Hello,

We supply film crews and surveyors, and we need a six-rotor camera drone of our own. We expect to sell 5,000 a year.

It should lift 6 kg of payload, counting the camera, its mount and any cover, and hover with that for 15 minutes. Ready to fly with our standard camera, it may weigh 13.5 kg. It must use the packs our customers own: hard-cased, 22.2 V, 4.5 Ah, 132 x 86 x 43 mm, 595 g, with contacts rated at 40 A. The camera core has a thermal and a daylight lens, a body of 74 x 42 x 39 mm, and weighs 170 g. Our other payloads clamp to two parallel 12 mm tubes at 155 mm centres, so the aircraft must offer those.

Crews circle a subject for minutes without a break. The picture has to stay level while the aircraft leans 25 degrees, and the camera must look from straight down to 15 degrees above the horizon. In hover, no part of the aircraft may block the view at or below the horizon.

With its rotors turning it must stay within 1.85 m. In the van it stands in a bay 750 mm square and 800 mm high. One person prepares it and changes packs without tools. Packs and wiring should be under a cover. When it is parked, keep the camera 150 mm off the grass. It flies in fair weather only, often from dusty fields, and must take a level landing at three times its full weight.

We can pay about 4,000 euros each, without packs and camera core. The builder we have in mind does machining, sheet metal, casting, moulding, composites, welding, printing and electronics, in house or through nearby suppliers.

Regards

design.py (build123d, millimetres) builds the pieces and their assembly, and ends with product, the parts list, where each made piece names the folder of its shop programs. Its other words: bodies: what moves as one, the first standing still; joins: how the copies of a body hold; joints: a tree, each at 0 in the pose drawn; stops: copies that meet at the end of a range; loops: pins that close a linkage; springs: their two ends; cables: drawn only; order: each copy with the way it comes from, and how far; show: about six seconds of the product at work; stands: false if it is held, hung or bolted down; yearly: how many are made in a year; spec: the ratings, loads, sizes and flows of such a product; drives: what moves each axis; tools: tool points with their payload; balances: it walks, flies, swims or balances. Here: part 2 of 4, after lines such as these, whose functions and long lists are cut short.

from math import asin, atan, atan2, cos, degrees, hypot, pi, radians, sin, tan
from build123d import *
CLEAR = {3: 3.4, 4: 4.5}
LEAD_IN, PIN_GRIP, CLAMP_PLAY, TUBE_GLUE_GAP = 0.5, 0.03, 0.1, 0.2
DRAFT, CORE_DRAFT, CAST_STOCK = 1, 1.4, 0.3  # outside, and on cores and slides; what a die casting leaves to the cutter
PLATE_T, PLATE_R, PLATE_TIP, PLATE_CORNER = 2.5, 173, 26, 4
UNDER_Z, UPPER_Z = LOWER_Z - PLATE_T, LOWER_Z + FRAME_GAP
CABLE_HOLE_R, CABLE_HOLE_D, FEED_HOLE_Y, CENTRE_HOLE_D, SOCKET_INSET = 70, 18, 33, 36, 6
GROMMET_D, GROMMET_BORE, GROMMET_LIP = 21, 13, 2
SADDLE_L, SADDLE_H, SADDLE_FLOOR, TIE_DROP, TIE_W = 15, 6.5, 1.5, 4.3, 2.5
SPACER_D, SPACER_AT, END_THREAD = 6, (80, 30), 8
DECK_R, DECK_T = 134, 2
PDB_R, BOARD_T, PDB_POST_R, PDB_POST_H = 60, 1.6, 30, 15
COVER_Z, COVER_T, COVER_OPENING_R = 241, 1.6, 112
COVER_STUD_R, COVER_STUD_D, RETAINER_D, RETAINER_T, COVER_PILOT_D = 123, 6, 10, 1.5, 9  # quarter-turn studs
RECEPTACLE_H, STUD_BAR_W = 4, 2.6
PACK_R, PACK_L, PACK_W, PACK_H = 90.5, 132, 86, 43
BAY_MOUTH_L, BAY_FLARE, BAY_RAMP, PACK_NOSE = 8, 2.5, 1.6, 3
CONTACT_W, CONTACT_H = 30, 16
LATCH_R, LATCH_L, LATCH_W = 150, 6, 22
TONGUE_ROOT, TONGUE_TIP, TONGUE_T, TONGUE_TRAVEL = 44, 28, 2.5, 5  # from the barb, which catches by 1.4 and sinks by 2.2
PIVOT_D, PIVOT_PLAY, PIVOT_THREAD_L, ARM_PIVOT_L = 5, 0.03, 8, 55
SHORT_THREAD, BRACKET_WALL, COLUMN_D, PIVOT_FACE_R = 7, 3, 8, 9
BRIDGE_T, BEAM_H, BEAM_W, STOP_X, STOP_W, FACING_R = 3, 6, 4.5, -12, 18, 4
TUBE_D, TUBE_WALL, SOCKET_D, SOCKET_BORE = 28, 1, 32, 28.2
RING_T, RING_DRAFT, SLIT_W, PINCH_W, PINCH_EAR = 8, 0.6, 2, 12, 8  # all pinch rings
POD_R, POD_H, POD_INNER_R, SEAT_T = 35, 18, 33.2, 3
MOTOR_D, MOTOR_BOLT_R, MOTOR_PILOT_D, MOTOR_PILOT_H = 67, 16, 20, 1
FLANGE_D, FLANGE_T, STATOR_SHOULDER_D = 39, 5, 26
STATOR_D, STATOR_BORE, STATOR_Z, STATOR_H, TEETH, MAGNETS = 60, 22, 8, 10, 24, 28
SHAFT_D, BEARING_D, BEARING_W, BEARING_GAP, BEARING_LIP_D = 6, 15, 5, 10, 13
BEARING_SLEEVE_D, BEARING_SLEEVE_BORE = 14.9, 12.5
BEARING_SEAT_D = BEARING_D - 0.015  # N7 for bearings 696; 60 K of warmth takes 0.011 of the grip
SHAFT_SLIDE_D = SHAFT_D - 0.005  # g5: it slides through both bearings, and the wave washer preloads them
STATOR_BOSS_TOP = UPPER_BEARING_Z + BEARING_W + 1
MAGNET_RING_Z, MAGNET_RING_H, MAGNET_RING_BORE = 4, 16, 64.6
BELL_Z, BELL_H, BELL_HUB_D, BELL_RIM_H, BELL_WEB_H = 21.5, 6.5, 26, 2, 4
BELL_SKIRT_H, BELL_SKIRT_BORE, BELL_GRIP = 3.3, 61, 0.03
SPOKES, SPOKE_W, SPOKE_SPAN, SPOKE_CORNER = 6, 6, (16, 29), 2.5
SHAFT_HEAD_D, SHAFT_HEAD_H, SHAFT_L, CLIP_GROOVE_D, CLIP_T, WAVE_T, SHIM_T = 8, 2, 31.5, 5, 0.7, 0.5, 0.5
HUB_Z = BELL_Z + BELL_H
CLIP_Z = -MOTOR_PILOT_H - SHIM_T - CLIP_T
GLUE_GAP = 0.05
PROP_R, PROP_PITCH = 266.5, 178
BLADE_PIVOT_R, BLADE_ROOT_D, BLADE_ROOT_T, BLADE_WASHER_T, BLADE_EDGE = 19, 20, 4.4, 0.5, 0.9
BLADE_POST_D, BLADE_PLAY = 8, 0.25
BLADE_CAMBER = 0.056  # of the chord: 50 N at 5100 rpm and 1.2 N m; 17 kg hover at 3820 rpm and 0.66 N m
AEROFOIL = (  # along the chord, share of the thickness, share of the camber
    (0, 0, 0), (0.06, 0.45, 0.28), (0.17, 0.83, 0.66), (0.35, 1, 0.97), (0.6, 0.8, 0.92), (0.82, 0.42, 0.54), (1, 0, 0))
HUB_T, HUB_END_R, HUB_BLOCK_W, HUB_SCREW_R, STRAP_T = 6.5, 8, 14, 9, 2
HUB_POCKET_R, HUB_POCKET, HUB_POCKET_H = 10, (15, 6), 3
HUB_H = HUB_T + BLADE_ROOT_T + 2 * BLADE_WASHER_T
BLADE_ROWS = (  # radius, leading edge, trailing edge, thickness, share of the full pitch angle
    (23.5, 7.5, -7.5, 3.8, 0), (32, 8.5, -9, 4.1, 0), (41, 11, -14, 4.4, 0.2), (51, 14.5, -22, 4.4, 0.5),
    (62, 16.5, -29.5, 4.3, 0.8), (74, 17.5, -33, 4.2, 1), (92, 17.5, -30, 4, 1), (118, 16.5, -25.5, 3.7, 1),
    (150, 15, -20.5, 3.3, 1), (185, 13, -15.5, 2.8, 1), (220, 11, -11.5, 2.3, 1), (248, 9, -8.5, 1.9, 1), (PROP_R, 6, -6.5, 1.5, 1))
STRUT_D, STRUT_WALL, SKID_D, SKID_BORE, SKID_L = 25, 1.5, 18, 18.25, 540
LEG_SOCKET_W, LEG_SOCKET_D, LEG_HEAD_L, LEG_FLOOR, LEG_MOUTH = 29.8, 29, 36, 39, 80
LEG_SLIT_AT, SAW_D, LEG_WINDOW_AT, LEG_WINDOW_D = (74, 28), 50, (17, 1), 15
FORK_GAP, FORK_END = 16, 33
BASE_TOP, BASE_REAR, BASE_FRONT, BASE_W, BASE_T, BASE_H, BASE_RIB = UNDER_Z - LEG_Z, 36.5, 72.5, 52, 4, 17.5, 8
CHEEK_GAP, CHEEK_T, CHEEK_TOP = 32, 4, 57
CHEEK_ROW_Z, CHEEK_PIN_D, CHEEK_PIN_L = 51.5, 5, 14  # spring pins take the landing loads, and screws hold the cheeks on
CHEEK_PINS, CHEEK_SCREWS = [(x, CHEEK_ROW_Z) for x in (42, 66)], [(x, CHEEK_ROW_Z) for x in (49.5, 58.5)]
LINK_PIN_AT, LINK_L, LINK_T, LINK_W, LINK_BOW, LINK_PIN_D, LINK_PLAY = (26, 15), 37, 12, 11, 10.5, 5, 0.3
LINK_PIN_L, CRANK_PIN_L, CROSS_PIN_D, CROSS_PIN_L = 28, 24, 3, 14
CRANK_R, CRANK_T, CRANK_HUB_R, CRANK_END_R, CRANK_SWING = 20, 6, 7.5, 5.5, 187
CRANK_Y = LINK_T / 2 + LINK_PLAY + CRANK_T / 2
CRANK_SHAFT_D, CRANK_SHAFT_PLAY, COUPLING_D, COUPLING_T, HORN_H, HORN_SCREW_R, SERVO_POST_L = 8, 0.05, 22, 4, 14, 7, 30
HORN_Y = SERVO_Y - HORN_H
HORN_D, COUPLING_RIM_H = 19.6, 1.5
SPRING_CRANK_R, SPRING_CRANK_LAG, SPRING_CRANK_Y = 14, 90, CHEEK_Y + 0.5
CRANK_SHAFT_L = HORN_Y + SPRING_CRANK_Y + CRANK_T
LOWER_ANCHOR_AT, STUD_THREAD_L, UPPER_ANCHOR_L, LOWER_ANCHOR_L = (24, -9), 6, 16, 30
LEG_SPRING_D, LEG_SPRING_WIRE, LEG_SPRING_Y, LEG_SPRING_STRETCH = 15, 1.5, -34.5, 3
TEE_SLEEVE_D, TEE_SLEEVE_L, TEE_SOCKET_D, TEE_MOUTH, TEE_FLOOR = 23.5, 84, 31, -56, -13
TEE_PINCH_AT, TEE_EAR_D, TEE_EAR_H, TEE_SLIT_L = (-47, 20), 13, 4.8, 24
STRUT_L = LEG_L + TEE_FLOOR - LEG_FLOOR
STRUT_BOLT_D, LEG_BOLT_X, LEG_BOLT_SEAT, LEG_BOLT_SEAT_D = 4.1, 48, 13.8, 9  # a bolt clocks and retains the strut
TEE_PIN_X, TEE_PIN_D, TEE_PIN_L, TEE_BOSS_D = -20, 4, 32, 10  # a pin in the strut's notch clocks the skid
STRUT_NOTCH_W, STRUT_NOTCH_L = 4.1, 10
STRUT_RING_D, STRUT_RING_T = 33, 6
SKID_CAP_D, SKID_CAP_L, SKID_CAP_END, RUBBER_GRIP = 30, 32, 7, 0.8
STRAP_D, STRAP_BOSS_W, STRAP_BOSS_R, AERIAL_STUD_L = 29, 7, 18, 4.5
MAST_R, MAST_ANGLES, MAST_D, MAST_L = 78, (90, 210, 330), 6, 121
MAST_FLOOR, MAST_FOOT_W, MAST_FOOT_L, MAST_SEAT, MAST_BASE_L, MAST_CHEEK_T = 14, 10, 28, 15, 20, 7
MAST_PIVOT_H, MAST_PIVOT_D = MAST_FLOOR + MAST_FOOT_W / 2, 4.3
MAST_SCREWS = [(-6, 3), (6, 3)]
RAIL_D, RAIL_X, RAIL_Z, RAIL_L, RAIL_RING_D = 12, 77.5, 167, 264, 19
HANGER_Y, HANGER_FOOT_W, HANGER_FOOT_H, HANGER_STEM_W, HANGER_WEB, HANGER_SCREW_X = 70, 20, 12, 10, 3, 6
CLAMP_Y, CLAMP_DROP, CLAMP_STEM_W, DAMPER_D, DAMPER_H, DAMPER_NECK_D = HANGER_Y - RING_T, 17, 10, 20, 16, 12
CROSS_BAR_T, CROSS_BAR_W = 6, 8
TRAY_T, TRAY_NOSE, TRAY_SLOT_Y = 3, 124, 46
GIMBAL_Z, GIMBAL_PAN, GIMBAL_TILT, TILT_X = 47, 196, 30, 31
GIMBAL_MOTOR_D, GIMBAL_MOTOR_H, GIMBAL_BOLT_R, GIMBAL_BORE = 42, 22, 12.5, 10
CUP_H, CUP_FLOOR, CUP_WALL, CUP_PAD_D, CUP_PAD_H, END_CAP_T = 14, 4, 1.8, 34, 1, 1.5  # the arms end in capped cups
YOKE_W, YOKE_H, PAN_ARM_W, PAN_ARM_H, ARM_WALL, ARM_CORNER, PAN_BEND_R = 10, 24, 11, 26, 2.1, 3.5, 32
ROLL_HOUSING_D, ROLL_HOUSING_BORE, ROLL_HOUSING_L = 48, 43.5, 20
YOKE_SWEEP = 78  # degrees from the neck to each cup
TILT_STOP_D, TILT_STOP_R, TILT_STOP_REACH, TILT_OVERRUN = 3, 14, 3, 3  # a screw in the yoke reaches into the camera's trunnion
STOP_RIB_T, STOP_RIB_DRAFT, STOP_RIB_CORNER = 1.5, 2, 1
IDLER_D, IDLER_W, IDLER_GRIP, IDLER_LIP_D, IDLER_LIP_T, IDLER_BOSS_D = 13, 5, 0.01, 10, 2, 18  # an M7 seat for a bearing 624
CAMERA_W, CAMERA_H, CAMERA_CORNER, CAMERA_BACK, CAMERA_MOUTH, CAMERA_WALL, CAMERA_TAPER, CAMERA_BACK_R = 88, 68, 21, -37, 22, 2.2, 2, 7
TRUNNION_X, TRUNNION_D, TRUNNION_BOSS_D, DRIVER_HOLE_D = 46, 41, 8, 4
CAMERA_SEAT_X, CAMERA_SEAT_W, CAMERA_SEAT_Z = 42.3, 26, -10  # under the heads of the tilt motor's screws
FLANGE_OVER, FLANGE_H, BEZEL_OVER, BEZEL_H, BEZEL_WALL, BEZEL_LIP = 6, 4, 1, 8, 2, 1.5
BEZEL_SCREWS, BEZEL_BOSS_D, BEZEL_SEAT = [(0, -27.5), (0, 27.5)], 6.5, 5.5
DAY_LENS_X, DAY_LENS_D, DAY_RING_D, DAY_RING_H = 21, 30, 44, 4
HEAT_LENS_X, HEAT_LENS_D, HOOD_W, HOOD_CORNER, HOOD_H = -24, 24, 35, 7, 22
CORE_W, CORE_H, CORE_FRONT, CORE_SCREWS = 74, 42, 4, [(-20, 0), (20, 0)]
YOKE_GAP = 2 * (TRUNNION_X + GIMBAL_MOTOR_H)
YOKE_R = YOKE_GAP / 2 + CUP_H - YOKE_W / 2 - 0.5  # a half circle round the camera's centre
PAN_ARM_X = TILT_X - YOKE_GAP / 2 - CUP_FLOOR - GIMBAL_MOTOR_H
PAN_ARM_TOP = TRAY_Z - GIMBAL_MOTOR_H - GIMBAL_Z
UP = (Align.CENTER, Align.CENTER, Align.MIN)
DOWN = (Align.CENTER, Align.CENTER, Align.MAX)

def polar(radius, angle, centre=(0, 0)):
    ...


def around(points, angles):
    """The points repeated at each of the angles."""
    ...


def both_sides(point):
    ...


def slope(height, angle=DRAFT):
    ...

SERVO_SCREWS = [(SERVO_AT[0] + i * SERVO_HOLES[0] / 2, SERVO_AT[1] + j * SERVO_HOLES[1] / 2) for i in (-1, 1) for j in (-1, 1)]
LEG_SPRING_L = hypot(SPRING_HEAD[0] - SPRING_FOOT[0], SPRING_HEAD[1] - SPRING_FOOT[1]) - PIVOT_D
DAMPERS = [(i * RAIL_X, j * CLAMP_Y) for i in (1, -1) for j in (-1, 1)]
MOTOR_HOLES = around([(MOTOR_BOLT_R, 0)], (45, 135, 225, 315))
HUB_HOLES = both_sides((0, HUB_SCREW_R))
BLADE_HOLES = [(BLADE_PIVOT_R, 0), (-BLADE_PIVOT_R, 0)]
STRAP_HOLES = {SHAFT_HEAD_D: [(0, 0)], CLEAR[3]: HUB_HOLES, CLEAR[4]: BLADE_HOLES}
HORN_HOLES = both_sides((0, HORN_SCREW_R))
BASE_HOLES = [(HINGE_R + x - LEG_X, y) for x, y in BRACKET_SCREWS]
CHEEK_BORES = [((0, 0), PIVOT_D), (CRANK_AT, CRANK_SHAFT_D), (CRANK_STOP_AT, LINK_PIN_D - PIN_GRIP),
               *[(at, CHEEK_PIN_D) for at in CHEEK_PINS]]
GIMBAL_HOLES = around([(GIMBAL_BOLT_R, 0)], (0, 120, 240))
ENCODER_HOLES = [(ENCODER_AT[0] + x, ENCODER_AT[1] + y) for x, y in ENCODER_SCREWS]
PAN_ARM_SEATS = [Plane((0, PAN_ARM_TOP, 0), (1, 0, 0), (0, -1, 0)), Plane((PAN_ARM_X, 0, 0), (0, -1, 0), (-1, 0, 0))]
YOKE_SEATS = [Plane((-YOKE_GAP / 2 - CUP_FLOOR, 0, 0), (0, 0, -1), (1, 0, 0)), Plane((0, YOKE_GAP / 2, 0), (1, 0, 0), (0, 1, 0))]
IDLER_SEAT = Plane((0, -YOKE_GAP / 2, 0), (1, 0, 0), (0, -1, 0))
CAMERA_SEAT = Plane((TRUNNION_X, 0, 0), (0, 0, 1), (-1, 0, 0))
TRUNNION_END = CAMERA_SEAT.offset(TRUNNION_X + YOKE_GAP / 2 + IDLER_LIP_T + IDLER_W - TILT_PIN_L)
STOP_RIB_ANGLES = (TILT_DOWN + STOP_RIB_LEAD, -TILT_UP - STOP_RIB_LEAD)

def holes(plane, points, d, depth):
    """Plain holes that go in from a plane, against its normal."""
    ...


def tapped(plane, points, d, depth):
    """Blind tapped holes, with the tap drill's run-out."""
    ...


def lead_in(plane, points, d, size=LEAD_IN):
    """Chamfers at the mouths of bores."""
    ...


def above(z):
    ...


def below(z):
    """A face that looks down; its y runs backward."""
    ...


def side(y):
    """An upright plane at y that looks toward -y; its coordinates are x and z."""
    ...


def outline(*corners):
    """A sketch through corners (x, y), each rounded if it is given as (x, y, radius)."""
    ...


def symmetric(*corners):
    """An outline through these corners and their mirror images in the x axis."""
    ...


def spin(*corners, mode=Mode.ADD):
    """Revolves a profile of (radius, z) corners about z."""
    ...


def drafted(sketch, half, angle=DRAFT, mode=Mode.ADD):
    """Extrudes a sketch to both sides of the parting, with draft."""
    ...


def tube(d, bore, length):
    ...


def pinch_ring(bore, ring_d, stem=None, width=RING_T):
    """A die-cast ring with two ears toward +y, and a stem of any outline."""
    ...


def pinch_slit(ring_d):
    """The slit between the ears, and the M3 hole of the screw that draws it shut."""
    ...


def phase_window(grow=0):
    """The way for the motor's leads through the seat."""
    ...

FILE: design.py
# ---- Motor and propeller

def motor_base_profile():
    """The outside of the motor base, from its pilot to its top."""
    pilot, boss = (MOTOR_PILOT_D - GLUE_GAP) / 2, (STATOR_BORE - GLUE_GAP) / 2
    return [(pilot - 0.3, -MOTOR_PILOT_H), (pilot, 0.3 - MOTOR_PILOT_H), (pilot, 0), (FLANGE_D / 2, 0), (FLANGE_D / 2, FLANGE_T),
            (STATOR_SHOULDER_D / 2, FLANGE_T),
            (STATOR_SHOULDER_D / 2, STATOR_Z), (boss, STATOR_Z), (boss, STATOR_BOSS_TOP - LEAD_IN), (boss - LEAD_IN, STATOR_BOSS_TOP)]


def make_motor_base():
    with BuildPart() as part:
        spin((BEARING_LIP_D / 2, -MOTOR_PILOT_H), *motor_base_profile(), (BEARING_LIP_D / 2, STATOR_BOSS_TOP))
        holes(below(-MOTOR_PILOT_H), [(0, 0)], BEARING_SEAT_D, 2 * BEARING_W + BEARING_GAP)
        lead_in(below(-MOTOR_PILOT_H), [(0, 0)], BEARING_SEAT_D, 0.3)
        holes(above(FLANGE_T), MOTOR_HOLES, 3, FLANGE_T)
    return part.part


def make_bearing_sleeve():
    return tube(BEARING_SLEEVE_D, BEARING_SLEEVE_BORE, BEARING_GAP)


def bell_profile():
    """The outside of the bell, from its skirt to its hub; z = 0 is its ceiling."""
    spigot, shoulder = (MAGNET_RING_BORE - GLUE_GAP) / 2, MAGNET_RING_Z + MAGNET_RING_H - BELL_Z
    return [(spigot - 0.3, -BELL_SKIRT_H), (spigot, 0.3 - BELL_SKIRT_H), (spigot, shoulder), (MOTOR_D / 2, shoulder),
            (MOTOR_D / 2, BELL_RIM_H),
            (BELL_HUB_D / 2 + 2, BELL_WEB_H), (BELL_HUB_D / 2, BELL_H)]


def make_motor_bell():
    with BuildPart() as part:
        spin((0, 0), (BELL_SKIRT_BORE / 2, 0), (BELL_SKIRT_BORE / 2, -BELL_SKIRT_H), *bell_profile(), (0, BELL_H))
        with BuildSketch() as windows:
            Circle(SPOKE_SPAN[1])
            Circle(SPOKE_SPAN[0], mode=Mode.SUBTRACT)
            with PolarLocations(SPOKE_SPAN[1], SPOKES, 180 / SPOKES):
                Rectangle(2 * SPOKE_SPAN[0], SPOKE_W, mode=Mode.SUBTRACT)
            fillet([v for v in windows.vertices() if abs(v.Y) > 0.1], SPOKE_CORNER)
        extrude(amount=BELL_H, mode=Mode.SUBTRACT)
        holes(above(BELL_H), [(0, 0)], SHAFT_D - BELL_GRIP, BELL_H)
        holes(above(BELL_H), HUB_HOLES, 3, BELL_H)
    return part.part


def make_motor_shaft():
    """Its head bears on the bell at z = 0 and centres the propeller hub."""
    r, head, groove, z = SHAFT_SLIDE_D / 2, (SHAFT_HEAD_D - GLUE_GAP) / 2, CLIP_GROOVE_D / 2, CLIP_Z - HUB_Z
    with BuildPart() as part:
        spin((0, -SHAFT_L), (r - 0.3, -SHAFT_L), (r, 0.3 - SHAFT_L), (r, z), (groove, z), (groove, z + CLIP_T + 0.1), (r, z + CLIP_T + 0.1),
             (r, 0), (head, 0), (head, SHAFT_HEAD_H - LEAD_IN), (head - LEAD_IN, SHAFT_HEAD_H), (0, SHAFT_HEAD_H))
    return part.part


def hub_outline():
    """A lozenge round the centre boss and both blade pivots."""
    lean = (BELL_HUB_D / 2 - HUB_END_R) / BLADE_PIVOT_R
    x, y = BELL_HUB_D / 2 / lean, BELL_HUB_D / 2 / (1 - lean ** 2) ** 0.5
    return outline((x, 0, HUB_END_R), (0, y, BELL_HUB_D / 2), (-x, 0, HUB_END_R), (0, -y, BELL_HUB_D / 2))


def hub_pockets(grow=0):
    with BuildPart() as part:
        with BuildSketch():
            with PolarLocations(HUB_POCKET_R, 2):
                SlotOverall(*(size + 2 * grow for size in HUB_POCKET), rotation=90)
        extrude(amount=HUB_POCKET_H, taper=5)
    return part.part


def hub_blank():
    """The hub as cast, drafted from its underside, which is cored between the centre block and the posts."""
    with BuildPart() as part:
        extrude(hub_outline(), HUB_H, taper=DRAFT)
        block, end = HUB_BLOCK_W / 2, 2 * BLADE_PIVOT_R
        with BuildSketch(Plane.XZ):
            add(outline((block, HUB_T, 1), (end, HUB_T), (end, HUB_H), (block - slope(HUB_H - HUB_T, 2), HUB_H)))
            mirror(about=Plane.YZ)
        extrude(amount=BELL_HUB_D, both=True, mode=Mode.SUBTRACT)
        with Locations(above(HUB_T)), Locations(*BLADE_HOLES):  # each post bears a blade's pull, 950 N at full speed, with 55 MPa
            Cone(BLADE_POST_D / 2, BLADE_POST_D / 2 - slope(HUB_H - HUB_T, 0.6), HUB_H - HUB_T, align=UP)
        add(hub_pockets(), mode=Mode.SUBTRACT)
    return part.part


def make_propeller_hub():
    with BuildPart() as part:
        add(hub_blank())
        holes(above(HUB_H), [(0, 0)], SHAFT_HEAD_D, HUB_H)
        holes(above(HUB_H), HUB_HOLES, CLEAR[3], HUB_H)
        holes(above(HUB_H), BLADE_HOLES, 4, HUB_H)
    return part.part


def make_hub_strap():
    with BuildPart() as part:
        extrude(hub_outline(), STRAP_T)
        for d, points in STRAP_HOLES.items():
            holes(above(STRAP_T), points, d, STRAP_T)
    return part.part


def blade_sections(hand):
    """Each row as (x from the pivot, its mean line from the leading edge back); a point of the line is (y, z, thickness)."""
    sections = []
    for radius, lead, trail, thick, share in BLADE_ROWS:
        rise, chord = tan(share * atan(PROP_PITCH / (2 * pi * radius))), lead - trail
        line = [(hand * (lead - chord * s), (lead - chord * s) * rise + BLADE_CAMBER * share * chord * bow,
                 BLADE_EDGE + (thick - BLADE_EDGE) * full) for s, full, bow in AEROFOIL]
        sections.append((radius - BLADE_PIVOT_R, line))
    return sections


def blade(hand):
    with BuildPart() as part:
        for x, line in blade_sections(hand):
            with BuildSketch(Plane.YZ.offset(x)):
                with BuildLine():
                    back = Spline(*[(y, z + thick / 2) for y, z, thick in line])
                    face = Spline(*[(y, z - thick / 2) for y, z, thick in line])
                    Line(back @ 0, face @ 0)
                    Line(back @ 1, face @ 1)
                make_face()
        loft()
        with BuildSketch():
            Circle(BLADE_ROOT_D / 2)
            split(bisect_by=Plane.YZ.offset(0.3 - BLADE_ROOT_D / 2))  # flat for the gate
        extrude(amount=BLADE_ROOT_T / 2, both=True, taper=2 * DRAFT)
        holes(above(BLADE_ROOT_T / 2), [(0, 0)], BLADE_POST_D + BLADE_PLAY, BLADE_ROOT_T)
    return part.part


def make_blade_ccw():
    return blade(1)


def make_blade_cw():
    return blade(-1)


# ---- Leg

def leg_base_section():
    flange, rib, under, crest = BASE_W / 2, CHEEK_GAP / 2, BASE_TOP - BASE_T, BASE_TOP - BASE_H
    half = [(flange, BASE_TOP, 0.5), (flange, under, 1), (rib, under, 0.5), (rib, crest, 1), (rib - BASE_RIB, crest, 1), (rib - BASE_RIB, under, 2)]
    return outline(*half, *[(-c[0], *c[1:]) for c in reversed(half)])


def make_leg_base():
    """An extruded flange with two ribs for the cheeks; its screws pass through the lower plate into a hinge bracket"""
    with BuildPart() as part:
        extrude(Plane.YZ.offset(BASE_REAR) * leg_base_section(), BASE_FRONT - BASE_REAR)
        holes(above(BASE_TOP), BASE_HOLES, CLEAR[3], BASE_T)
        holes(side(-CHEEK_GAP / 2), CHEEK_SCREWS, 4, CHEEK_GAP)
        holes(side(-CHEEK_GAP / 2), CHEEK_PINS, CHEEK_PIN_D, CHEEK_GAP)
    return part.part


def cheek_blank():
    with BuildSketch() as sketch:
        add(outline((-8, -8, 7.5), (6, -8, 7), (38, 20, 12), (62, 26, 8), (BASE_FRONT, 44, 6), (BASE_FRONT, CHEEK_TOP, 4),
                    (34, CHEEK_TOP, 4), (26, 48, 6), (2, 48, 5), (-8, 10, 10)))
        with Locations((13, 17)):
            Circle(8, mode=Mode.SUBTRACT)
        with Locations(*CHEEK_SCREWS):
            Circle(CLEAR[4] / 2, mode=Mode.SUBTRACT)
    return sketch.sketch


def make_leg_cheek():
    """Two alike carry the leg's pivot, the crank shaft and its stop, each in double shear"""
    with BuildPart() as part:
        extrude(cheek_blank(), CHEEK_T)
        for at, d in CHEEK_BORES:
            holes(above(CHEEK_T), [at], d, CHEEK_T)
        holes(above(CHEEK_T), SERVO_SCREWS, 3, CHEEK_T)
    return part.part


def socket_blank():
    """The leg socket's outside as cast: a head with a window, and the strut's barrel."""
    half, top = LEG_SOCKET_W / 2, LINK_PIN_AT[1] + 7
    with BuildPart() as part:
        drafted(Plane.XZ * outline((-7, -6, 6), (LEG_HEAD_L - 8, -half), (LEG_HEAD_L, -half), (LEG_HEAD_L, top - 5), (LEG_HEAD_L - 5, top),
                                   (LINK_PIN_AT[0] - 2, top, 7), (-7, 6, 6)), half)
        with Locations((LEG_WINDOW_AT[0], 0, LEG_WINDOW_AT[1])), Locations(Plane.XZ, Plane.ZX):
            Cone(LEG_WINDOW_D / 2 - slope(half, CORE_DRAFT), LEG_WINDOW_D / 2, half, align=UP, mode=Mode.SUBTRACT)
        with Locations(Plane.YZ.offset(FORK_END)):
            Cylinder(LEG_SOCKET_D / 2, LEG_MOUTH - FORK_END, align=UP)
        for y in (-half, LEG_BOLT_SEAT):
            holes(side(y), [(LEG_BOLT_X, 0)], LEG_BOLT_SEAT_D, half - LEG_BOLT_SEAT)
    return part.part


def fork_room():
    """The link's room between the socket's cheeks."""
    with BuildPart() as part:
        extrude(symmetric((-FORK_END, FORK_GAP / 2 + slope(2 * FORK_END, CORE_DRAFT)), (FORK_END, FORK_GAP / 2, 1.5)), LEG_SOCKET_W, both=True)
    return part.part


def make_leg_socket():
    """x runs along the strut from the pivot. The strut ring draws its slit mouth shut."""
    half, mouth = LEG_SOCKET_W / 2, Plane.YZ.offset(LEG_MOUTH)
    with BuildPart() as part:
        add(socket_blank())
        add(fork_room(), mode=Mode.SUBTRACT)
        holes(mouth, [(0, 0)], STRUT_D + CLAMP_PLAY, LEG_MOUTH - LEG_FLOOR)
        lead_in(mouth, [(0, 0)], STRUT_D + CLAMP_PLAY)
        holes(side(-SLIT_W / 2), [LEG_SLIT_AT], SAW_D, SLIT_W)
        holes(side(-half), [(0, 0)], PIVOT_D, LEG_SOCKET_W)
        holes(side(-half), [LINK_PIN_AT], LINK_PIN_D - PIN_GRIP, LEG_SOCKET_W)
        holes(side(-half), [LOWER_ANCHOR_AT], 4, LEG_SOCKET_W)
        holes(side(-half), [(LEG_BOLT_X, 0)], STRUT_BOLT_D, LEG_SOCKET_W)
    return part.part


def crank_arm(throw, eye_d):
    with BuildPart() as part:
        with BuildSketch() as plan:
            Circle(CRANK_HUB_R)
            with Locations((throw / 2, 0)):
                SlotCenterToCenter(throw, 2 * CRANK_END_R)
            fillet([v for v in plan.vertices() if 0 < v.X < CRANK_HUB_R], 3.5)
        extrude(amount=CRANK_T)
        holes(above(CRANK_T), [(0, 0)], CRANK_SHAFT_D, CRANK_T)
        holes(above(CRANK_T), [(throw, 0)], eye_d, CRANK_T)
        holes(side(-CRANK_HUB_R), [(0, CRANK_T / 2)], CROSS_PIN_D, 2 * CRANK_HUB_R)
    return part.part


def make_crank():
    """One stands on each side of the link, cross-pinned to the shaft"""
    return crank_arm(CRANK_R, LINK_PIN_D - PIN_GRIP)


def make_spring_crank():
    """Carries the spring's upper end over centre, so that the lowered leg stays locked without its servo"""
    return crank_arm(SPRING_CRANK_R, 4)


def crank_shaft_profile():
    r = (CRANK_SHAFT_D - CRANK_SHAFT_PLAY) / 2
    return [(r - LEAD_IN, CRANK_SHAFT_L), (r, CRANK_SHAFT_L - LEAD_IN), (r, COUPLING_T), (COUPLING_D / 2, COUPLING_T),
            (COUPLING_D / 2, -COUPLING_RIM_H)]


def make_crank_shaft():
    """Runs in both cheeks, so that the servo bears torque only. Its flange lies on the horn at z = 0, centred by a rim"""
    recess = (HORN_D + PIVOT_PLAY) / 2
    with BuildPart() as part:
        spin((0, 0), (0, CRANK_SHAFT_L), *crank_shaft_profile(), (recess, -COUPLING_RIM_H), (recess, 0))
        holes(above(COUPLING_T), HORN_HOLES, CLEAR[3], COUPLING_T)
        holes(side(-CRANK_SHAFT_D / 2), [(0, HORN_Y - CRANK_Y), (0, HORN_Y + CRANK_Y)], CROSS_PIN_D, CRANK_SHAFT_D)
        holes(Plane.YZ.offset(CRANK_SHAFT_D / 2), [(0, CRANK_SHAFT_L - CRANK_T / 2)], CROSS_PIN_D, CRANK_SHAFT_D)
    return part.part


def make_link():
    """Bowed, to pass round the crank shaft when the leg is up"""
    with BuildPart() as part:
        with BuildSketch():
            with BuildLine(mode=Mode.PRIVATE):
                bow = ThreePointArc((0, 0), (LINK_L / 2, LINK_BOW), (LINK_L, 0))
            SlotArc(bow, LINK_W)
        extrude(amount=LINK_T)
        holes(above(LINK_T), [(0, 0), (LINK_L, 0)], LINK_PIN_D + PIVOT_PLAY, LINK_T)
    return part.part


def make_leg_spring():
    return tube(LEG_SPRING_D, LEG_SPRING_D - 2 * LEG_SPRING_WIRE, LEG_SPRING_L)


def make_strut():
    """Its lower end is notched for the T-joint's pin, so that the skid comes off once the thumb screw is slack."""
    with BuildPart() as part:
        add(tube(STRUT_D, STRUT_D - 2 * STRUT_WALL, STRUT_L))
        holes(side(-STRUT_D / 2), [(0, LEG_BOLT_X - LEG_FLOOR)], STRUT_BOLT_D, STRUT_D)
        with Locations(above(STRUT_L)):
            Box(2 * STRUT_D, STRUT_NOTCH_W, STRUT_NOTCH_L, align=DOWN, mode=Mode.SUBTRACT)
    return part.part


def make_strut_ring():
    """The bright clamp on the socket's slit mouth."""
    with BuildPart() as part:
        add(pinch_ring(LEG_SOCKET_D, STRUT_RING_D, width=STRUT_RING_T))
        pinch_slit(STRUT_RING_D)
    return part.part


def make_skid():
    return tube(SKID_D, SKID_D - 2 * TUBE_WALL, SKID_L)


def tee_relief():
    """Cores the T-joint out between the strut's seat and the skid's sleeve."""
    with BuildPart() as part:
        with Locations(Plane.YZ.offset(TEE_FLOOR)):
            Cone(STRUT_D / 2 - 1.1, 7, 10, align=UP)
        Cylinder(TEE_SLEEVE_D / 2, TEE_SLEEVE_L, rotation=(90, 0, 0), mode=Mode.SUBTRACT)
    return part.part

def tee_blank():
    """The T-joint without its bores: the skid runs along y, the strut toward -x."""
    sleeve, socket, half = TEE_SLEEVE_D / 2, TEE_SOCKET_D / 2, TEE_SLEEVE_L / 2
    with BuildPart() as part:
        revolve(outline((0, -half), (sleeve - 0.5, -half), (sleeve + 0.5, -socket - 4), (sleeve + 0.5, socket + 4), (sleeve - 0.5, half),
                        (0, half)), Axis.Y)
        revolve(outline((TEE_MOUTH, 0), (TEE_MOUTH, -socket), (TEE_FLOOR + 1, -socket), (0, 2 - sleeve), (0, 0)), Axis.X)
        add(tee_relief(), mode=Mode.SUBTRACT)
        with BuildSketch():  # bosses for the pin
            with Locations((TEE_PIN_X, 0)):
                Circle(TEE_BOSS_D / 2)
        extrude(amount=TEE_PIN_L / 2, both=True, taper=DRAFT)
        with BuildSketch():
            with Locations((TEE_PINCH_AT[0], TEE_PINCH_AT[1] - 4)):
                SlotCenterToCenter(8, TEE_EAR_D, rotation=90)
        extrude(amount=TEE_EAR_H, both=True, taper=DRAFT)
        with Locations((*TEE_PINCH_AT, TEE_EAR_H)):
            Cone(TEE_EAR_D / 2 - 0.5, TEE_EAR_D / 2 - 0.7, 3, align=UP)
        with BuildSketch(above(TEE_EAR_H)):  # pocket for the nut
            with Locations(TEE_PINCH_AT):
                RegularPolygon(3.55, 6, major_radius=False)
        extrude(amount=TEE_EAR_H, taper=-DRAFT, mode=Mode.SUBTRACT)
        holes(above(TEE_EAR_H), [TEE_PINCH_AT], CLEAR[4], 2 * TEE_EAR_H)
    return part.part


def tee_slit():
    narrow = SLIT_W / 2 - slope(TEE_SLIT_L, 0.6)
    with BuildPart() as part:
        wedge = outline((TEE_MOUTH, -SLIT_W / 2), (TEE_MOUTH + TEE_SLIT_L, -narrow), (TEE_MOUTH + TEE_SLIT_L, narrow),
                        (TEE_MOUTH, SLIT_W / 2))
        extrude(Plane.XZ * wedge, -(TEE_PINCH_AT[1] + TEE_EAR_D))
    return part.part


def make_t_joint():
    mouth = Plane((TEE_MOUTH, 0, 0), z_dir=(-1, 0, 0))
    with BuildPart() as part:
        add(tee_blank())
        holes(mouth, [(0, 0)], STRUT_D + CLAMP_PLAY, TEE_FLOOR - TEE_MOUTH)
        lead_in(mouth, [(0, 0)], STRUT_D + CLAMP_PLAY)
        holes(side(-TEE_SLEEVE_L / 2), [(0, 0)], SKID_BORE, TEE_SLEEVE_L)
        holes(above(TEE_PIN_L / 2), [(TEE_PIN_X, 0)], TEE_PIN_D, TEE_PIN_L)
        add(tee_slit(), mode=Mode.SUBTRACT)
    return part.part


def make_skid_cap():
    """A rubber barrel with two grooves; the skid's end bears at z = 0."""
    r, bore, mouth = SKID_CAP_D / 2, (SKID_D - RUBBER_GRIP) / 2, SKID_CAP_END - SKID_CAP_L
    with BuildPart() as part:
        spin((0, 0), (bore, 0), (bore, mouth + 1), (bore + 1, mouth), (r - 3, mouth), (r, mouth + 6, 4), (r, SKID_CAP_END, 7),
             (0, SKID_CAP_END))
        with Locations((0, 0, -5), (0, 0, -12)):
            Torus(r + 0.3, 1.2, mode=Mode.SUBTRACT)
    return part.part


def strap_blank():
    return pinch_ring(STRUT_D, STRAP_D, symmetric((-STRAP_BOSS_R, STRAP_BOSS_W / 2), (0, STRAP_BOSS_W / 2)))


def make_aerial_strap():
    """A thin band that is pinched on the strut, with a tapped boss for the aerial's stem."""
    with BuildPart() as part:
        add(strap_blank())
        pinch_slit(STRAP_D)
        holes(Plane.YZ, [(0, 0)], 3, STRAP_BOSS_R)
    return part.part


# ---- Masts

def make_mast_base():
    """A block with one cheek. The foot is clamped to the cheek, and stops on the floor both upright and folded."""
    half = MAST_FOOT_W / 2
    with BuildPart() as part:
        top = MAST_PIVOT_H + half + 1
        extrude(side(-half) * outline((-MAST_BASE_L / 2, 0), (MAST_BASE_L / 2, 0), (MAST_BASE_L / 2, top, 6), (-MAST_BASE_L / 2, top, 6)),
                -MAST_FOOT_W - MAST_CHEEK_T)
        with Locations((0, 0, MAST_FLOOR)):
            Box(MAST_BASE_L, MAST_FOOT_W, top, align=UP, mode=Mode.SUBTRACT)
        holes(side(half), [(0, MAST_PIVOT_H)], 4, MAST_CHEEK_T)
        tapped(below(0), [(x, -y) for x, y in MAST_SCREWS], 3, END_THREAD)
    return part.part


def make_mast_foot():
    half = MAST_FOOT_W / 2
    top = MAST_FOOT_L - half
    with BuildPart() as part:
        extrude(Plane.XZ * outline((-half, -half), (half, -half, half), (half, top), (-half, top)), half, both=True)
        holes(side(-half), [(0, 0)], MAST_PIVOT_D, MAST_FOOT_W)
        holes(above(top), [(0, 0)], MAST_D + TUBE_GLUE_GAP, MAST_SEAT)
    return part.part


def make_mast():
    return tube(MAST_D, MAST_D - 2 * TUBE_WALL, MAST_L)


# ---- Payload frame and gimbal

def make_rail():
    return tube(RAIL_D, RAIL_D - 2 * TUBE_WALL, RAIL_L)


def hanger_blank():
    """Drawn with its foot toward -y. Its stem is cored to a web from both faces."""
    drop, stem, foot = UNDER_Z - RAIL_Z, HANGER_STEM_W / 2, HANGER_FOOT_W / 2
    half = [(stem, 0), (stem, HANGER_FOOT_H + 10 - drop, 8), (foot, HANGER_FOOT_H - drop, 3), (foot, -drop)]
    with BuildPart() as part:
        add(pinch_ring(RAIL_D, RAIL_RING_D, outline(*half, *[(-c[0], *c[1:]) for c in reversed(half)])))
        with BuildSketch(above(HANGER_WEB / 2), below(-HANGER_WEB / 2).rotated((0, 0, 180))):
            with Locations((0, -(drop + RAIL_RING_D / 2 - HANGER_WEB) / 2)):
                SlotOverall(drop - RAIL_RING_D / 2 - HANGER_WEB, HANGER_STEM_W / 2, rotation=90)
        extrude(amount=RING_T / 2, taper=-3, mode=Mode.SUBTRACT)
    return part.part


def make_rail_hanger():
    with BuildPart() as part:
        add(hanger_blank())
        pinch_slit(RAIL_RING_D)
        tapped(side(RAIL_Z - UNDER_Z), [(-HANGER_SCREW_X, 0), (HANGER_SCREW_X, 0)], 3, SHORT_THREAD)
    return part.part


def clamp_blank():
    half = CLAMP_STEM_W / 2
    return pinch_ring(RAIL_D, RAIL_RING_D, outline((half, 0), (half, -CLAMP_DROP), (-half, -CLAMP_DROP), (-half, 0)))


def make_rail_clamp():
    """Carries a damper's pin under the rail"""
    with BuildPart() as part:
        add(clamp_blank())
        pinch_slit(RAIL_RING_D)
        tapped(side(-CLAMP_DROP), [(0, 0)], 4, SHORT_THREAD)
    return part.part


def make_cross_bar():
    eyes = [(0, 0), (2 * RAIL_X, 0)]
    with BuildPart() as part:
        with BuildSketch() as plan:
            with Locations(*eyes):
                Circle((RAIL_RING_D + 3) / 2)
            Rectangle(2 * RAIL_X, CROSS_BAR_W, align=(Align.MIN, Align.CENTER))
            fillet([v for v in plan.vertices() if abs(v.Y) > 1], 6)
        extrude(amount=CROSS_BAR_T)
        holes(above(CROSS_BAR_T), eyes, RAIL_D + TUBE_GLUE_GAP, CROSS_BAR_T)
    return part.part


def motor_face():
    """The holes that a gimbal motor needs: three screws and the cable way."""
    with BuildSketch() as sketch:
        Circle(GIMBAL_BORE / 2)
        with Locations(*GIMBAL_HOLES):
            Circle(CLEAR[3] / 2)
    return sketch.sketch


def make_tray():
    x, y = RAIL_X + DAMPER_NECK_D, CLAMP_Y + DAMPER_NECK_D
    half = [(28, -TRAY_NOSE, 8), (28, -y, 12), (x, -y, 9), (x, 22 - y, 9), (55, -20, 12), (55, 20, 12), (x, y - 22, 9), (x, y, 9)]
    with BuildPart() as part:
        with BuildSketch():
            add(outline(*half, *[(-c[0], *c[1:]) for c in reversed(half)]))
            add(motor_face(), rotation=GIMBAL_PAN, mode=Mode.SUBTRACT)
            with Locations(*both_sides((0, TRAY_SLOT_Y))):
                SlotOverall(44, 20, mode=Mode.SUBTRACT)
        extrude(amount=TRAY_T)
        holes(above(TRAY_T), DAMPERS, DAMPER_NECK_D, TRAY_T)
        holes(above(TRAY_T), ENCODER_HOLES, CLEAR[3], TRAY_T)
    return part.part


def gimbal_arm(path, width, height):
    """A bar along a path in the parting plane, with draft and a rounded back."""
    w, edge = width / 2, width / 2 - slope(height / 2)
    with BuildPart() as part:
        sweep(Plane(path @ 0, (0, 0, 1), path % 0) * symmetric((-height / 2, edge, ARM_CORNER), (0, w), (height / 2, edge, 0.5)), path)
    return part.part


def harness_channel(path, width, height):
    """The channel that hollows such a bar, open toward +z."""
    w, floor = width / 2 - ARM_WALL, ARM_WALL - height / 2
    section = symmetric((floor, w + slope(floor, CORE_DRAFT), ARM_CORNER - ARM_WALL), (height, w + slope(height, CORE_DRAFT)))
    with BuildPart() as part:
        sweep(Plane(path @ 0, (0, 0, 1), path % 0) * section, path)
    return part.part


def cup(seat):
    """The round end of an arm, with a raised pad for its motor."""
    r, pad = GIMBAL_MOTOR_D / 2, CUP_PAD_D / 2
    with BuildPart() as part:
        spin((0, 0), (pad, 0), (r, CUP_PAD_H), (r, CUP_H), (0, CUP_H))
    return seat * part.part


def cup_room(seat, idler=False):
    """The hollow of a cup; the idler's has a boss for its bearing."""
    r, boss, top = GIMBAL_MOTOR_D / 2 - CUP_WALL, IDLER_BOSS_D / 2, IDLER_LIP_T + IDLER_W
    middle = [(0, top), (boss, top), (boss + 0.2, CUP_FLOOR, 1)] if idler else [(0, CUP_FLOOR)]
    with BuildPart() as part:
        spin(*middle, (r - slope(CUP_H - CUP_FLOOR, 3), CUP_FLOOR, 1.5), (r, CUP_H), (0, CUP_H))
    return seat * part.part


def motor_holes(seat, wall):
    extrude(seat * motor_face(), wall, mode=Mode.SUBTRACT)


def pan_arm_path(short):
    """From the pan motor's cup round to the roll motor's, ending so far short of their axes."""
    top, back = PAN_ARM_TOP - CUP_H + PAN_ARM_W / 2 + 0.5, PAN_ARM_X - CUP_H + PAN_ARM_W / 2 + 0.5
    with BuildLine(mode=Mode.PRIVATE) as path:
        FilletPolyline((-short, top), (back, top), (back, short), radius=PAN_BEND_R)
    return path.wire()


def pan_arm_channel():
    return harness_channel(pan_arm_path(CUP_PAD_D / 2 - 1), PAN_ARM_W, PAN_ARM_H)


def pan_arm_blank():
    with BuildPart() as part:
        add(gimbal_arm(pan_arm_path(GIMBAL_BOLT_R), PAN_ARM_W, PAN_ARM_H))
        add([cup(seat) for seat in PAN_ARM_SEATS])
        add([cup_room(seat) for seat in PAN_ARM_SEATS], mode=Mode.SUBTRACT)
        add(pan_arm_channel(), mode=Mode.SUBTRACT)
    return part.part


def make_pan_arm():
    """A die-cast channel that curves from under the pan motor to behind the roll motor, whose axis is x."""
    with BuildPart() as part:
        add(pan_arm_blank())
        for seat in PAN_ARM_SEATS:
            motor_holes(seat, CUP_FLOOR)
    return part.part


def yoke_path(angle):
    """An arc of the yoke, so far to each side of its neck."""
    with BuildLine(mode=Mode.PRIVATE) as path:
        CenterArc((0, 0), YOKE_R, 180 - angle, 2 * angle)
    return path.wire()


def yoke_channels():
    """The channels in both limbs; they stop short of the neck."""
    neck, lean = ROLL_HOUSING_D / 2 + 1, slope(YOKE_H, 2)
    with BuildPart() as part:
        add(harness_channel(yoke_path(YOKE_SWEEP), YOKE_W, YOKE_H))
        extrude(Plane.YZ * outline((-neck - lean, -YOKE_H), (neck + lean, -YOKE_H), (neck - lean, YOKE_H), (lean - neck, YOKE_H)), -YOKE_GAP,
                mode=Mode.SUBTRACT)
    return part.part


def roll_room():
    """The roll motor's room in the yoke's neck."""
    r, depth = ROLL_HOUSING_BORE / 2, ROLL_HOUSING_L - CUP_FLOOR
    with BuildPart() as part:
        spin((0, 0), (r, 0, 1), (r + slope(depth, 2), -depth), (0, -depth))
    return YOKE_SEATS[0] * part.part


def yoke_blank():
    r, back = ROLL_HOUSING_D / 2, CUP_FLOOR - ROLL_HOUSING_L
    with BuildPart() as neck:
        spin((0, back), (r, back), (r, CUP_FLOOR - CUP_PAD_H, 2), (CUP_PAD_D / 2, CUP_FLOOR), (0, CUP_FLOOR))
    with BuildPart() as part:
        add(gimbal_arm(yoke_path(YOKE_SWEEP + 2), YOKE_W, YOKE_H))
        add([YOKE_SEATS[0] * neck.part, cup(YOKE_SEATS[1]), cup(IDLER_SEAT)])
        add([roll_room(), cup_room(YOKE_SEATS[1]), cup_room(IDLER_SEAT, True)], mode=Mode.SUBTRACT)
        add(yoke_channels(), mode=Mode.SUBTRACT)
    return part.part


def make_yoke():
    """A die-cast wishbone round the camera's centre: its neck houses the roll motor, its ends take the tilt motor and a ball bearing."""
    mouth = IDLER_SEAT.offset(IDLER_LIP_T + IDLER_W)
    with BuildPart() as part:
        add(yoke_blank())
        for seat in YOKE_SEATS:
            motor_holes(seat, CUP_FLOOR)
        holes(mouth, [(0, 0)], IDLER_LIP_D, IDLER_LIP_T + IDLER_W)
        holes(mouth, [(0, 0)], IDLER_D - IDLER_GRIP, IDLER_W)
        lead_in(mouth, [(0, 0)], IDLER_D - IDLER_GRIP)
        holes(IDLER_SEAT.offset(CUP_FLOOR), [(TILT_STOP_R, 0)], TILT_STOP_D, CUP_FLOOR)  # tapped through
    return part.part


def make_end_cap():
    """Closes a cup over its screws and the harness; its lip enters below z = 0."""
    r, lip = GIMBAL_MOTOR_D / 2, GIMBAL_MOTOR_D / 2 - CUP_WALL - 0.1
    with BuildPart() as part:
        spin((0, 0), (lip - 1.2, 0), (lip - 1.1, -END_CAP_T), (lip - 0.15, -END_CAP_T), (lip, 0), (r, 0), (r - 0.1, END_CAP_T, 1), (0, END_CAP_T))
    return part.part


def camera_section(z, over=0):
    """The camera's outline at z, so much wider all round. In case, bezel and core x is the tilt axis, y is up and z looks forward."""
    with BuildSketch(above(z)) as sketch:
        RectangleRounded(CAMERA_W + 2 * over, CAMERA_H + 2 * over, CAMERA_CORNER + over)
    return sketch.sketch


def camera_room():
    """The inside of the case, round the bosses for the bezel's screws."""
    floor = CAMERA_BACK + CAMERA_WALL
    with BuildPart() as part:
        extrude(camera_section(0, -CAMERA_WALL), floor, taper=CAMERA_TAPER)
        fillet(part.edges().group_by(Axis.Z)[0], CAMERA_BACK_R - CAMERA_WALL)
        extrude(camera_section(0, -CAMERA_WALL), CAMERA_MOUTH, taper=-CORE_DRAFT)
        with BuildSketch(below(CAMERA_MOUTH)):
            with PolarLocations(BEZEL_SCREWS[1][1] + BEZEL_BOSS_D / 2, 2, 90):
                SlotCenterToCenter(BEZEL_BOSS_D, BEZEL_BOSS_D)
        extrude(amount=CAMERA_MOUTH - floor, taper=-DRAFT, mode=Mode.SUBTRACT)
    return part.part


def trunnion_room():
    """The hollow of the idler's trunnion, round the boss for the tilt pin and the two ribs that meet the tilt stop."""
    r, boss, depth = TRUNNION_D / 2 - CUP_WALL, TRUNNION_BOSS_D / 2, -TRUNNION_END.origin.X - CAMERA_W / 2
    rib = symmetric((0, STOP_RIB_T / 2), (TRUNNION_X, STOP_RIB_T / 2 + slope(TRUNNION_X, STOP_RIB_DRAFT)))
    with BuildPart() as part:
        spin((boss, 0), (boss + slope(depth, 3), -depth, 2), (r - slope(depth, 2), -depth, 1.5), (r, 0))
        for angle in STOP_RIB_ANGLES:
            extrude(Plane((0, 0, 0), (0, 0, -1), polar(1, angle)) * rib, TRUNNION_D / 2, mode=Mode.SUBTRACT)
        flanks = part.faces().filter_by(GeomType.PLANE).filter_by(Axis.Z, reverse=True)
        fillet(flanks.edges().filter_by_position(Axis.Z, -depth - 1, -1), STOP_RIB_CORNER)
    return TRUNNION_END * part.part


def camera_case_blank():
    r = TRUNNION_D / 2
    with BuildPart() as trunnions:
        length = TRUNNION_X - TRUNNION_END.origin.X
        spin((0, 0), (CUP_PAD_D / 2, 0), (r, CUP_PAD_H), (r, length), (0, length))
    with BuildPart() as part:
        extrude(camera_section(0), CAMERA_BACK, taper=CAMERA_TAPER)
        fillet(part.edges().group_by(Axis.Z)[0], CAMERA_BACK_R)
        extrude(camera_section(0), CAMERA_MOUTH, taper=0.8 * DRAFT)
        add(CAMERA_SEAT * trunnions.part)
        add([camera_room(), trunnion_room()], mode=Mode.SUBTRACT)
    return part.part


def make_camera_case():
    """A die-cast shell with a seat for the tilt motor on one side and a trunnion on the other, through which a driver reaches its screws."""
    with BuildPart() as part:
        add(camera_case_blank())
        with BuildSketch(above(CAMERA_SEAT_Z)):
            with Locations((CAMERA_SEAT_X - FACING_R, 0)):
                SlotCenterToCenter(CAMERA_SEAT_W, 2 * FACING_R, rotation=90)
        extrude(amount=CAMERA_MOUTH - CAMERA_SEAT_Z, mode=Mode.SUBTRACT)
        motor_holes(CAMERA_SEAT, TRUNNION_X)
        holes(TRUNNION_END, GIMBAL_HOLES, DRIVER_HOLE_D, TRUNNION_X)
        tapped(TRUNNION_END, [(0, 0)], 3, END_THREAD)
        tapped(above(CAMERA_MOUTH), BEZEL_SCREWS, 3, END_THREAD)
        holes(below(CAMERA_BACK), CORE_SCREWS, CLEAR[4], CAMERA_WALL)
    return part.part


def bezel_room():
    """The hollow behind the bezel's flange, step, lens ring and hood."""
    with BuildPart() as part:
        extrude(camera_section(0, -CAMERA_WALL - 1.1), BEZEL_H - BEZEL_WALL, taper=4)
        with BuildSketch():
            with Locations((DAY_LENS_X, 0)):
                Circle(DAY_RING_D / 2 - 1.5 * BEZEL_WALL)
        extrude(amount=BEZEL_H + DAY_RING_H - BEZEL_WALL, taper=3)
        with BuildSketch():
            with Locations((HEAT_LENS_X, 0)):
                RectangleRounded(HOOD_W - 2 * BEZEL_WALL, HOOD_W - 2 * BEZEL_WALL, HOOD_CORNER - BEZEL_WALL)
        extrude(amount=BEZEL_H + HOOD_H - BEZEL_WALL, taper=2)
        with BuildSketch():
            with PolarLocations(BEZEL_SCREWS[1][1] + BEZEL_BOSS_D / 2, 2, 90):
                SlotCenterToCenter(BEZEL_BOSS_D, BEZEL_BOSS_D + 2)
        extrude(amount=BEZEL_H, taper=-4, mode=Mode.SUBTRACT)
    return part.part


def make_camera_bezel():
    """The bright front: a flange wider than the case, a step, a ring for the daylight lens and a square hood for the thermal lens."""
    with BuildPart() as part:
        extrude(camera_section(0, FLANGE_OVER), FLANGE_H, taper=3)
        chamfer(part.edges().group_by(Axis.Z)[-1], 1)
        extrude(camera_section(FLANGE_H, BEZEL_OVER), BEZEL_H - FLANGE_H, taper=3)
        chamfer(part.edges().group_by(Axis.Z)[-1], 1)
        with Locations((DAY_LENS_X, 0, BEZEL_H)):
            Cone(DAY_RING_D / 2, DAY_RING_D / 2 - 1, DAY_RING_H, align=UP)
        with BuildSketch(above(BEZEL_H)):
            with Locations((HEAT_LENS_X, 0)):
                RectangleRounded(HOOD_W, HOOD_W, HOOD_CORNER)
        extrude(amount=HOOD_H, taper=2)
        chamfer(part.edges().group_by(Axis.Z)[-1], 0.8)
        with BuildSketch():  # a lip enters the case
            add(camera_section(0, slope(CAMERA_MOUTH, CORE_DRAFT) - CAMERA_WALL - 0.2))
            add(camera_section(0, -CAMERA_WALL - 1.1), mode=Mode.SUBTRACT)
            Rectangle(2 * BEZEL_BOSS_D, CAMERA_H, mode=Mode.SUBTRACT)
        extrude(amount=-BEZEL_LIP, taper=3)
        add(bezel_room(), mode=Mode.SUBTRACT)
        for x, d, high in ((DAY_LENS_X, DAY_LENS_D, DAY_RING_H), (HEAT_LENS_X, HEAT_LENS_D, HOOD_H)):
            with Locations((x, 0, BEZEL_H + high)):
                Cone(d / 2 + 0.4, d / 2 + 2, BEZEL_WALL, align=DOWN, mode=Mode.SUBTRACT)
        holes(above(BEZEL_H), BEZEL_SCREWS, CLEAR[3], BEZEL_H)
        holes(above(BEZEL_H), BEZEL_SCREWS, BEZEL_BOSS_D, BEZEL_H - BEZEL_SEAT)
    return part.part


# ---- Bought parts

def hex_socket(z, key, depth):
    with BuildSketch(above(z)) as socket:
        RegularPolygon(key / 2, 6, major_radius=False)
    extrude(socket.sketch, -depth, mode=Mode.SUBTRACT)


def shank(d, length):
    return [(0, -length), (0.38 * d, -length), (d / 2, 0.12 * d - length)]


def button_screw(d, length):
    head, high = 0.95 * d, 0.55 * d
    with BuildPart() as part:
        spin(*shank(d, length), (d / 2, 0), (head, 0), (head, 0.15 * high), (0.91 * head, 0.4 * high), (0.7 * head, 0.76 * high),
             (0.41 * head, high), (0, high))
        hex_socket(high, {3: 2, 4: 2.5}[d], 0.6 * high)
    return part.part


def cap_screw(length):
    """M3."""
    with BuildPart() as part:
        spin(*shank(3, length), (1.5, 0), (2.75, 0), (2.75, 2.7), (2.5, 3), (0, 3))
        hex_socket(3, 2.5, 1.65)
    return part.part


def tapping_screw():
    with BuildPart() as part:
        spin((0, -9.5), (0.3, -9.5), (1.45, -7.2), (1.45, 0), (2.75, 0), (2.75, 1.4), (1.8, 2.4), (0, 2.4))
        with Locations(above(2.4)):
            Box(2.8, 0.6, 1.3, align=DOWN, mode=Mode.SUBTRACT)
            Box(0.6, 2.8, 1.3, align=DOWN, mode=Mode.SUBTRACT)
    return part.part


def shoulder_screw(d, shoulder, thread):
    """Its thread is a millimetre under its shoulder."""
    r, head, high = (d - PIVOT_PLAY) / 2, d - 0.5, d - 1
    with BuildPart() as part:
        spin(*shank(d - 1, shoulder + thread), ((d - 1) / 2, -shoulder), (r, -shoulder), (r, 0), (head, 0), (head, high - 0.3),
             (head - 0.3, high), (0, high))
        hex_socket(high, d - 2, 0.6 * high)
    return part.part


def thumb_screw(length):
    """DIN 464, M4."""
    with BuildPart() as part:
        spin(*shank(4, length), (2, 0), (4, 0), (4, 6), (7.6, 6), (8, 6.4), (8, 9.1), (7.6, 9.5), (0, 9.5))
        holes(above(9.5), around([(8.6, 0)], range(0, 360, 30)), 2.2, 3.5)
    return part.part


def quarter_turn_stud():
    """A wing stud, drawn locked: the bar at its tip lies across the slot of its receptacle."""
    r, grip = COVER_STUD_D / 2, COVER_T + DECK_T + RECEPTACLE_H
    with BuildPart() as part:
        spin((0, -grip - 3), (1.2, -grip - 3), (r, -grip - 1), (r, -grip), (0, -grip))
        Box(STUD_BAR_W, COVER_STUD_D, 4 * grip, mode=Mode.INTERSECT)
        spin((0, -grip), (1.2, -grip), (1.2, 1.5 - grip), (r, 1.5 - grip), (r, 0), (2 * r, 0), (2 * r, 2, 1), (0, 2))
        extrude(Plane.XZ * outline((-4, 2), (4, 2), (11, 5, 2), (11, 11, 3), (-11, 11, 3), (-11, 5, 2)), 1, both=True)
    return part.part


def stud_receptacle():
    """A sprung cam with a detent, in a cup whose flange lies on z = 0."""
    with BuildPart() as part:
        spin((4, 0), (10, 0), (10, -1), (6, -1), (6, -RECEPTACLE_H, 1), (0, -RECEPTACLE_H), (0, 1 - RECEPTACLE_H), (4, 1 - RECEPTACLE_H))
        Box(COVER_STUD_D + 0.6, STUD_BAR_W + 0.4, RECEPTACLE_H, align=DOWN, mode=Mode.SUBTRACT)
    return part.part


def nut(d, locking=False):
    flats, high = {3: 5.5, 4: 7}[d], 0.8 * d
    with BuildPart() as part:
        with BuildSketch():
            RegularPolygon(flats / 2, 6, major_radius=False)
        extrude(amount=high)
        spin((0, 0), (flats / 2, 0), (0.6 * flats, 0.08 * flats), (0.6 * flats, high - 0.08 * flats), (flats / 2, high), (0, high),
             mode=Mode.INTERSECT)
        if locking:
            with Locations(above(high)):
                Cone(0.47 * flats, 0.4 * flats, d + 1 - high, align=UP)
        holes(above(d + 1), [(0, 0)], d, d + 1)
    return part.part


def dowel(d, length):
    with BuildPart() as part:
        Cylinder(d / 2, length, align=UP)
        chamfer(part.edges().filter_by(GeomType.CIRCLE), 0.3)
    return part.part


def e_clip():
    with BuildPart() as part:
        with BuildSketch():
            Circle(5.5)
            Circle(CLIP_GROOVE_D / 2, mode=Mode.SUBTRACT)
            Rectangle(6, 4.1, align=(Align.MIN, Align.CENTER), mode=Mode.SUBTRACT)
        extrude(amount=CLIP_T)
    return part.part


def board_post():
    with BuildPart() as part:
        with BuildSketch():
            RegularPolygon(2.75, 6, major_radius=False)
            Circle(1.5, mode=Mode.SUBTRACT)
        extrude(amount=PDB_POST_H)
    return part.part


def servo_post():
    with BuildPart() as part:
        with BuildSketch():
            RegularPolygon(2.75, 6, major_radius=False)
        extrude(amount=SERVO_POST_L)
        Cylinder(1.5, STUD_THREAD_L, align=DOWN)
        holes(above(SERVO_POST_L), [(0, 0)], 3, END_THREAD)
    return part.part


def grommet():
    """z = 0 is the plate's underside."""
    bore, groove, r = GROMMET_BORE / 2, CABLE_HOLE_D / 2, GROMMET_D / 2
    with BuildPart() as part:
        spin((bore, -GROMMET_LIP, 1), (r, -GROMMET_LIP, 1.4), (r, 0), (groove, 0),
             (groove, PLATE_T), (r, PLATE_T), (r, PLATE_T + GROMMET_LIP, 1.4), (bore, PLATE_T + GROMMET_LIP, 1))
    return part.part


def phase_grommet():
    """Its flange lies on the motor's seat, at z = 0."""
    with BuildPart() as part:
        extrude(phase_window(), -SEAT_T)
        extrude(phase_window(1), 1)
        extrude(phase_window(-2), SEAT_T, both=True, mode=Mode.SUBTRACT)
    return part.part


def cable_bush(length):
    """Its flange lies on z = 0."""
    r = GIMBAL_BORE / 2
    with BuildPart() as part:
        spin((r - 1, -length), (r, -length), (r, 0), (r + 1.5, 0), (r + 1.5, 1), (r - 1, 1, 0.8))
    return part.part


def tie_saddle():
    """Hangs under the upper plate, with a tunnel for the tie."""
    with BuildPart() as part:
        Box(10, SADDLE_L, SADDLE_H, align=DOWN)
        holes(above(0), [(0, 0)], 4.3, SADDLE_H)
        holes(above(-SADDLE_FLOOR), [(0, 0)], 8.2, SADDLE_H)
        with Locations(above(0.3 - TIE_DROP)):
            Box(TIE_W + 0.5, SADDLE_L, 1.3, align=DOWN, mode=Mode.SUBTRACT)
    return part.part


def cable_tie():
    """Drawn tight through the saddle and round an arm's three leads."""
    half, top = SADDLE_L / 2, -TIE_DROP - 1
    loop = outline((half, top), (-half, top), (-half, -SADDLE_H - 1), (-5.5, -15.5, 2), (3.5, -15.5, 2), (half, -SADDLE_H - 1))
    with BuildPart() as part:
        with BuildSketch(Plane.YZ):
            add(loop)
            offset(amount=1)
            add(loop, mode=Mode.SUBTRACT)
        extrude(amount=TIE_W / 2, both=True)
        with Locations((0, half + 2.3, -SADDLE_H)):
            Box(4.5, 4, 4)
    return part.part


def stator():
    """The wound stack of a frameless outrunner; z = 0 is the underside of the iron."""
    with BuildPart() as part:
        with BuildSketch():
            Circle(18.5)
            with PolarLocations(STATOR_D / 2 - 6, TEETH):
                Rectangle(12, 2.4)
            with PolarLocations(STATOR_D / 2 - 0.7, TEETH):
                Rectangle(1.4, 6)
            Circle(STATOR_D / 2 - 0.01, mode=Mode.INTERSECT)
            Circle(STATOR_BORE / 2, mode=Mode.SUBTRACT)
        extrude(amount=STATOR_H)
        with BuildSketch(*[Plane.YZ.rotated((0, 0, a)).offset(19.5) for a in range(0, 360, 360 // TEETH)]):  # coils
            with Locations((0, STATOR_H / 2)):
                SlotOverall(STATOR_H + 5, 4.8, rotation=90)
        extrude(amount=8.5)
    return part.part


def magnet_ring():
    with BuildPart() as part:
        add(tube(MOTOR_D, MAGNET_RING_BORE, MAGNET_RING_H))
        with Locations(above(STATOR_Z - MAGNET_RING_Z)), PolarLocations(STATOR_D / 2 + 1.5, MAGNETS):
            Box(2.2, 5.4, STATOR_H, align=UP)
    return part.part


def battery():
    """A slide-in pack: contact socket at the rear, latch tongue on top, button and grips at the front. x runs outward."""
    barb = LATCH_R - PACK_R + LATCH_L / 2 - 0.1
    root, tip = barb - TONGUE_ROOT, barb + TONGUE_TIP
    with BuildPart() as part:
        Box(PACK_L, PACK_W, PACK_H, align=(Align.MIN, Align.CENTER, Align.MIN))
        fillet(part.edges().filter_by(Axis.Z).group_by(Axis.X)[-1], 10)
        fillet(part.edges().filter_by(Axis.Z).group_by(Axis.X)[0], 3.5)
        chamfer(part.edges().group_by(Axis.Z)[0] + part.edges().group_by(Axis.Z)[-1], 1)
        with BuildSketch(Plane.XZ):  # the nose is chamfered above and below
            with Locations((0, 0), (0, PACK_H)):
                RegularPolygon(PACK_NOSE, 4)
        extrude(amount=PACK_W / 2, both=True, mode=Mode.SUBTRACT)
        with Locations((root, 0, PACK_H)):
            Box(tip - root + 2, LATCH_W + 2, TONGUE_T + TONGUE_TRAVEL, align=(Align.MIN, Align.CENTER, Align.MAX), mode=Mode.SUBTRACT)
        tongue = outline((root, PACK_H - TONGUE_T), (tip, PACK_H - TONGUE_T), (tip, PACK_H), (barb, PACK_H), (barb, PACK_H + 1.8),
                         (barb - 1, PACK_H + 1.8), (barb - 5, PACK_H), (root, PACK_H))
        extrude(Plane.XZ * tongue, LATCH_W / 2, both=True)
        with Locations((0, 0, PACK_H)):
            Box(12, CONTACT_W + 6.4, CONTACT_H + 0.2, align=DOWN, mode=Mode.SUBTRACT)
        holes(Plane.YZ.offset(PACK_L), [(20, PACK_H / 2)], 14, 1)
        with Locations(Plane.YZ.offset(PACK_L)), Locations((-12, PACK_H / 2)), GridLocations(8, 0, 4, 1):
            Box(3, 10, 1, align=DOWN, mode=Mode.SUBTRACT)
        with Locations((PACK_L - 24, 0, 0)), GridLocations(6, 0, 4, 1):
            Box(2.5, 50, 1, align=UP, mode=Mode.SUBTRACT)
    return part.part
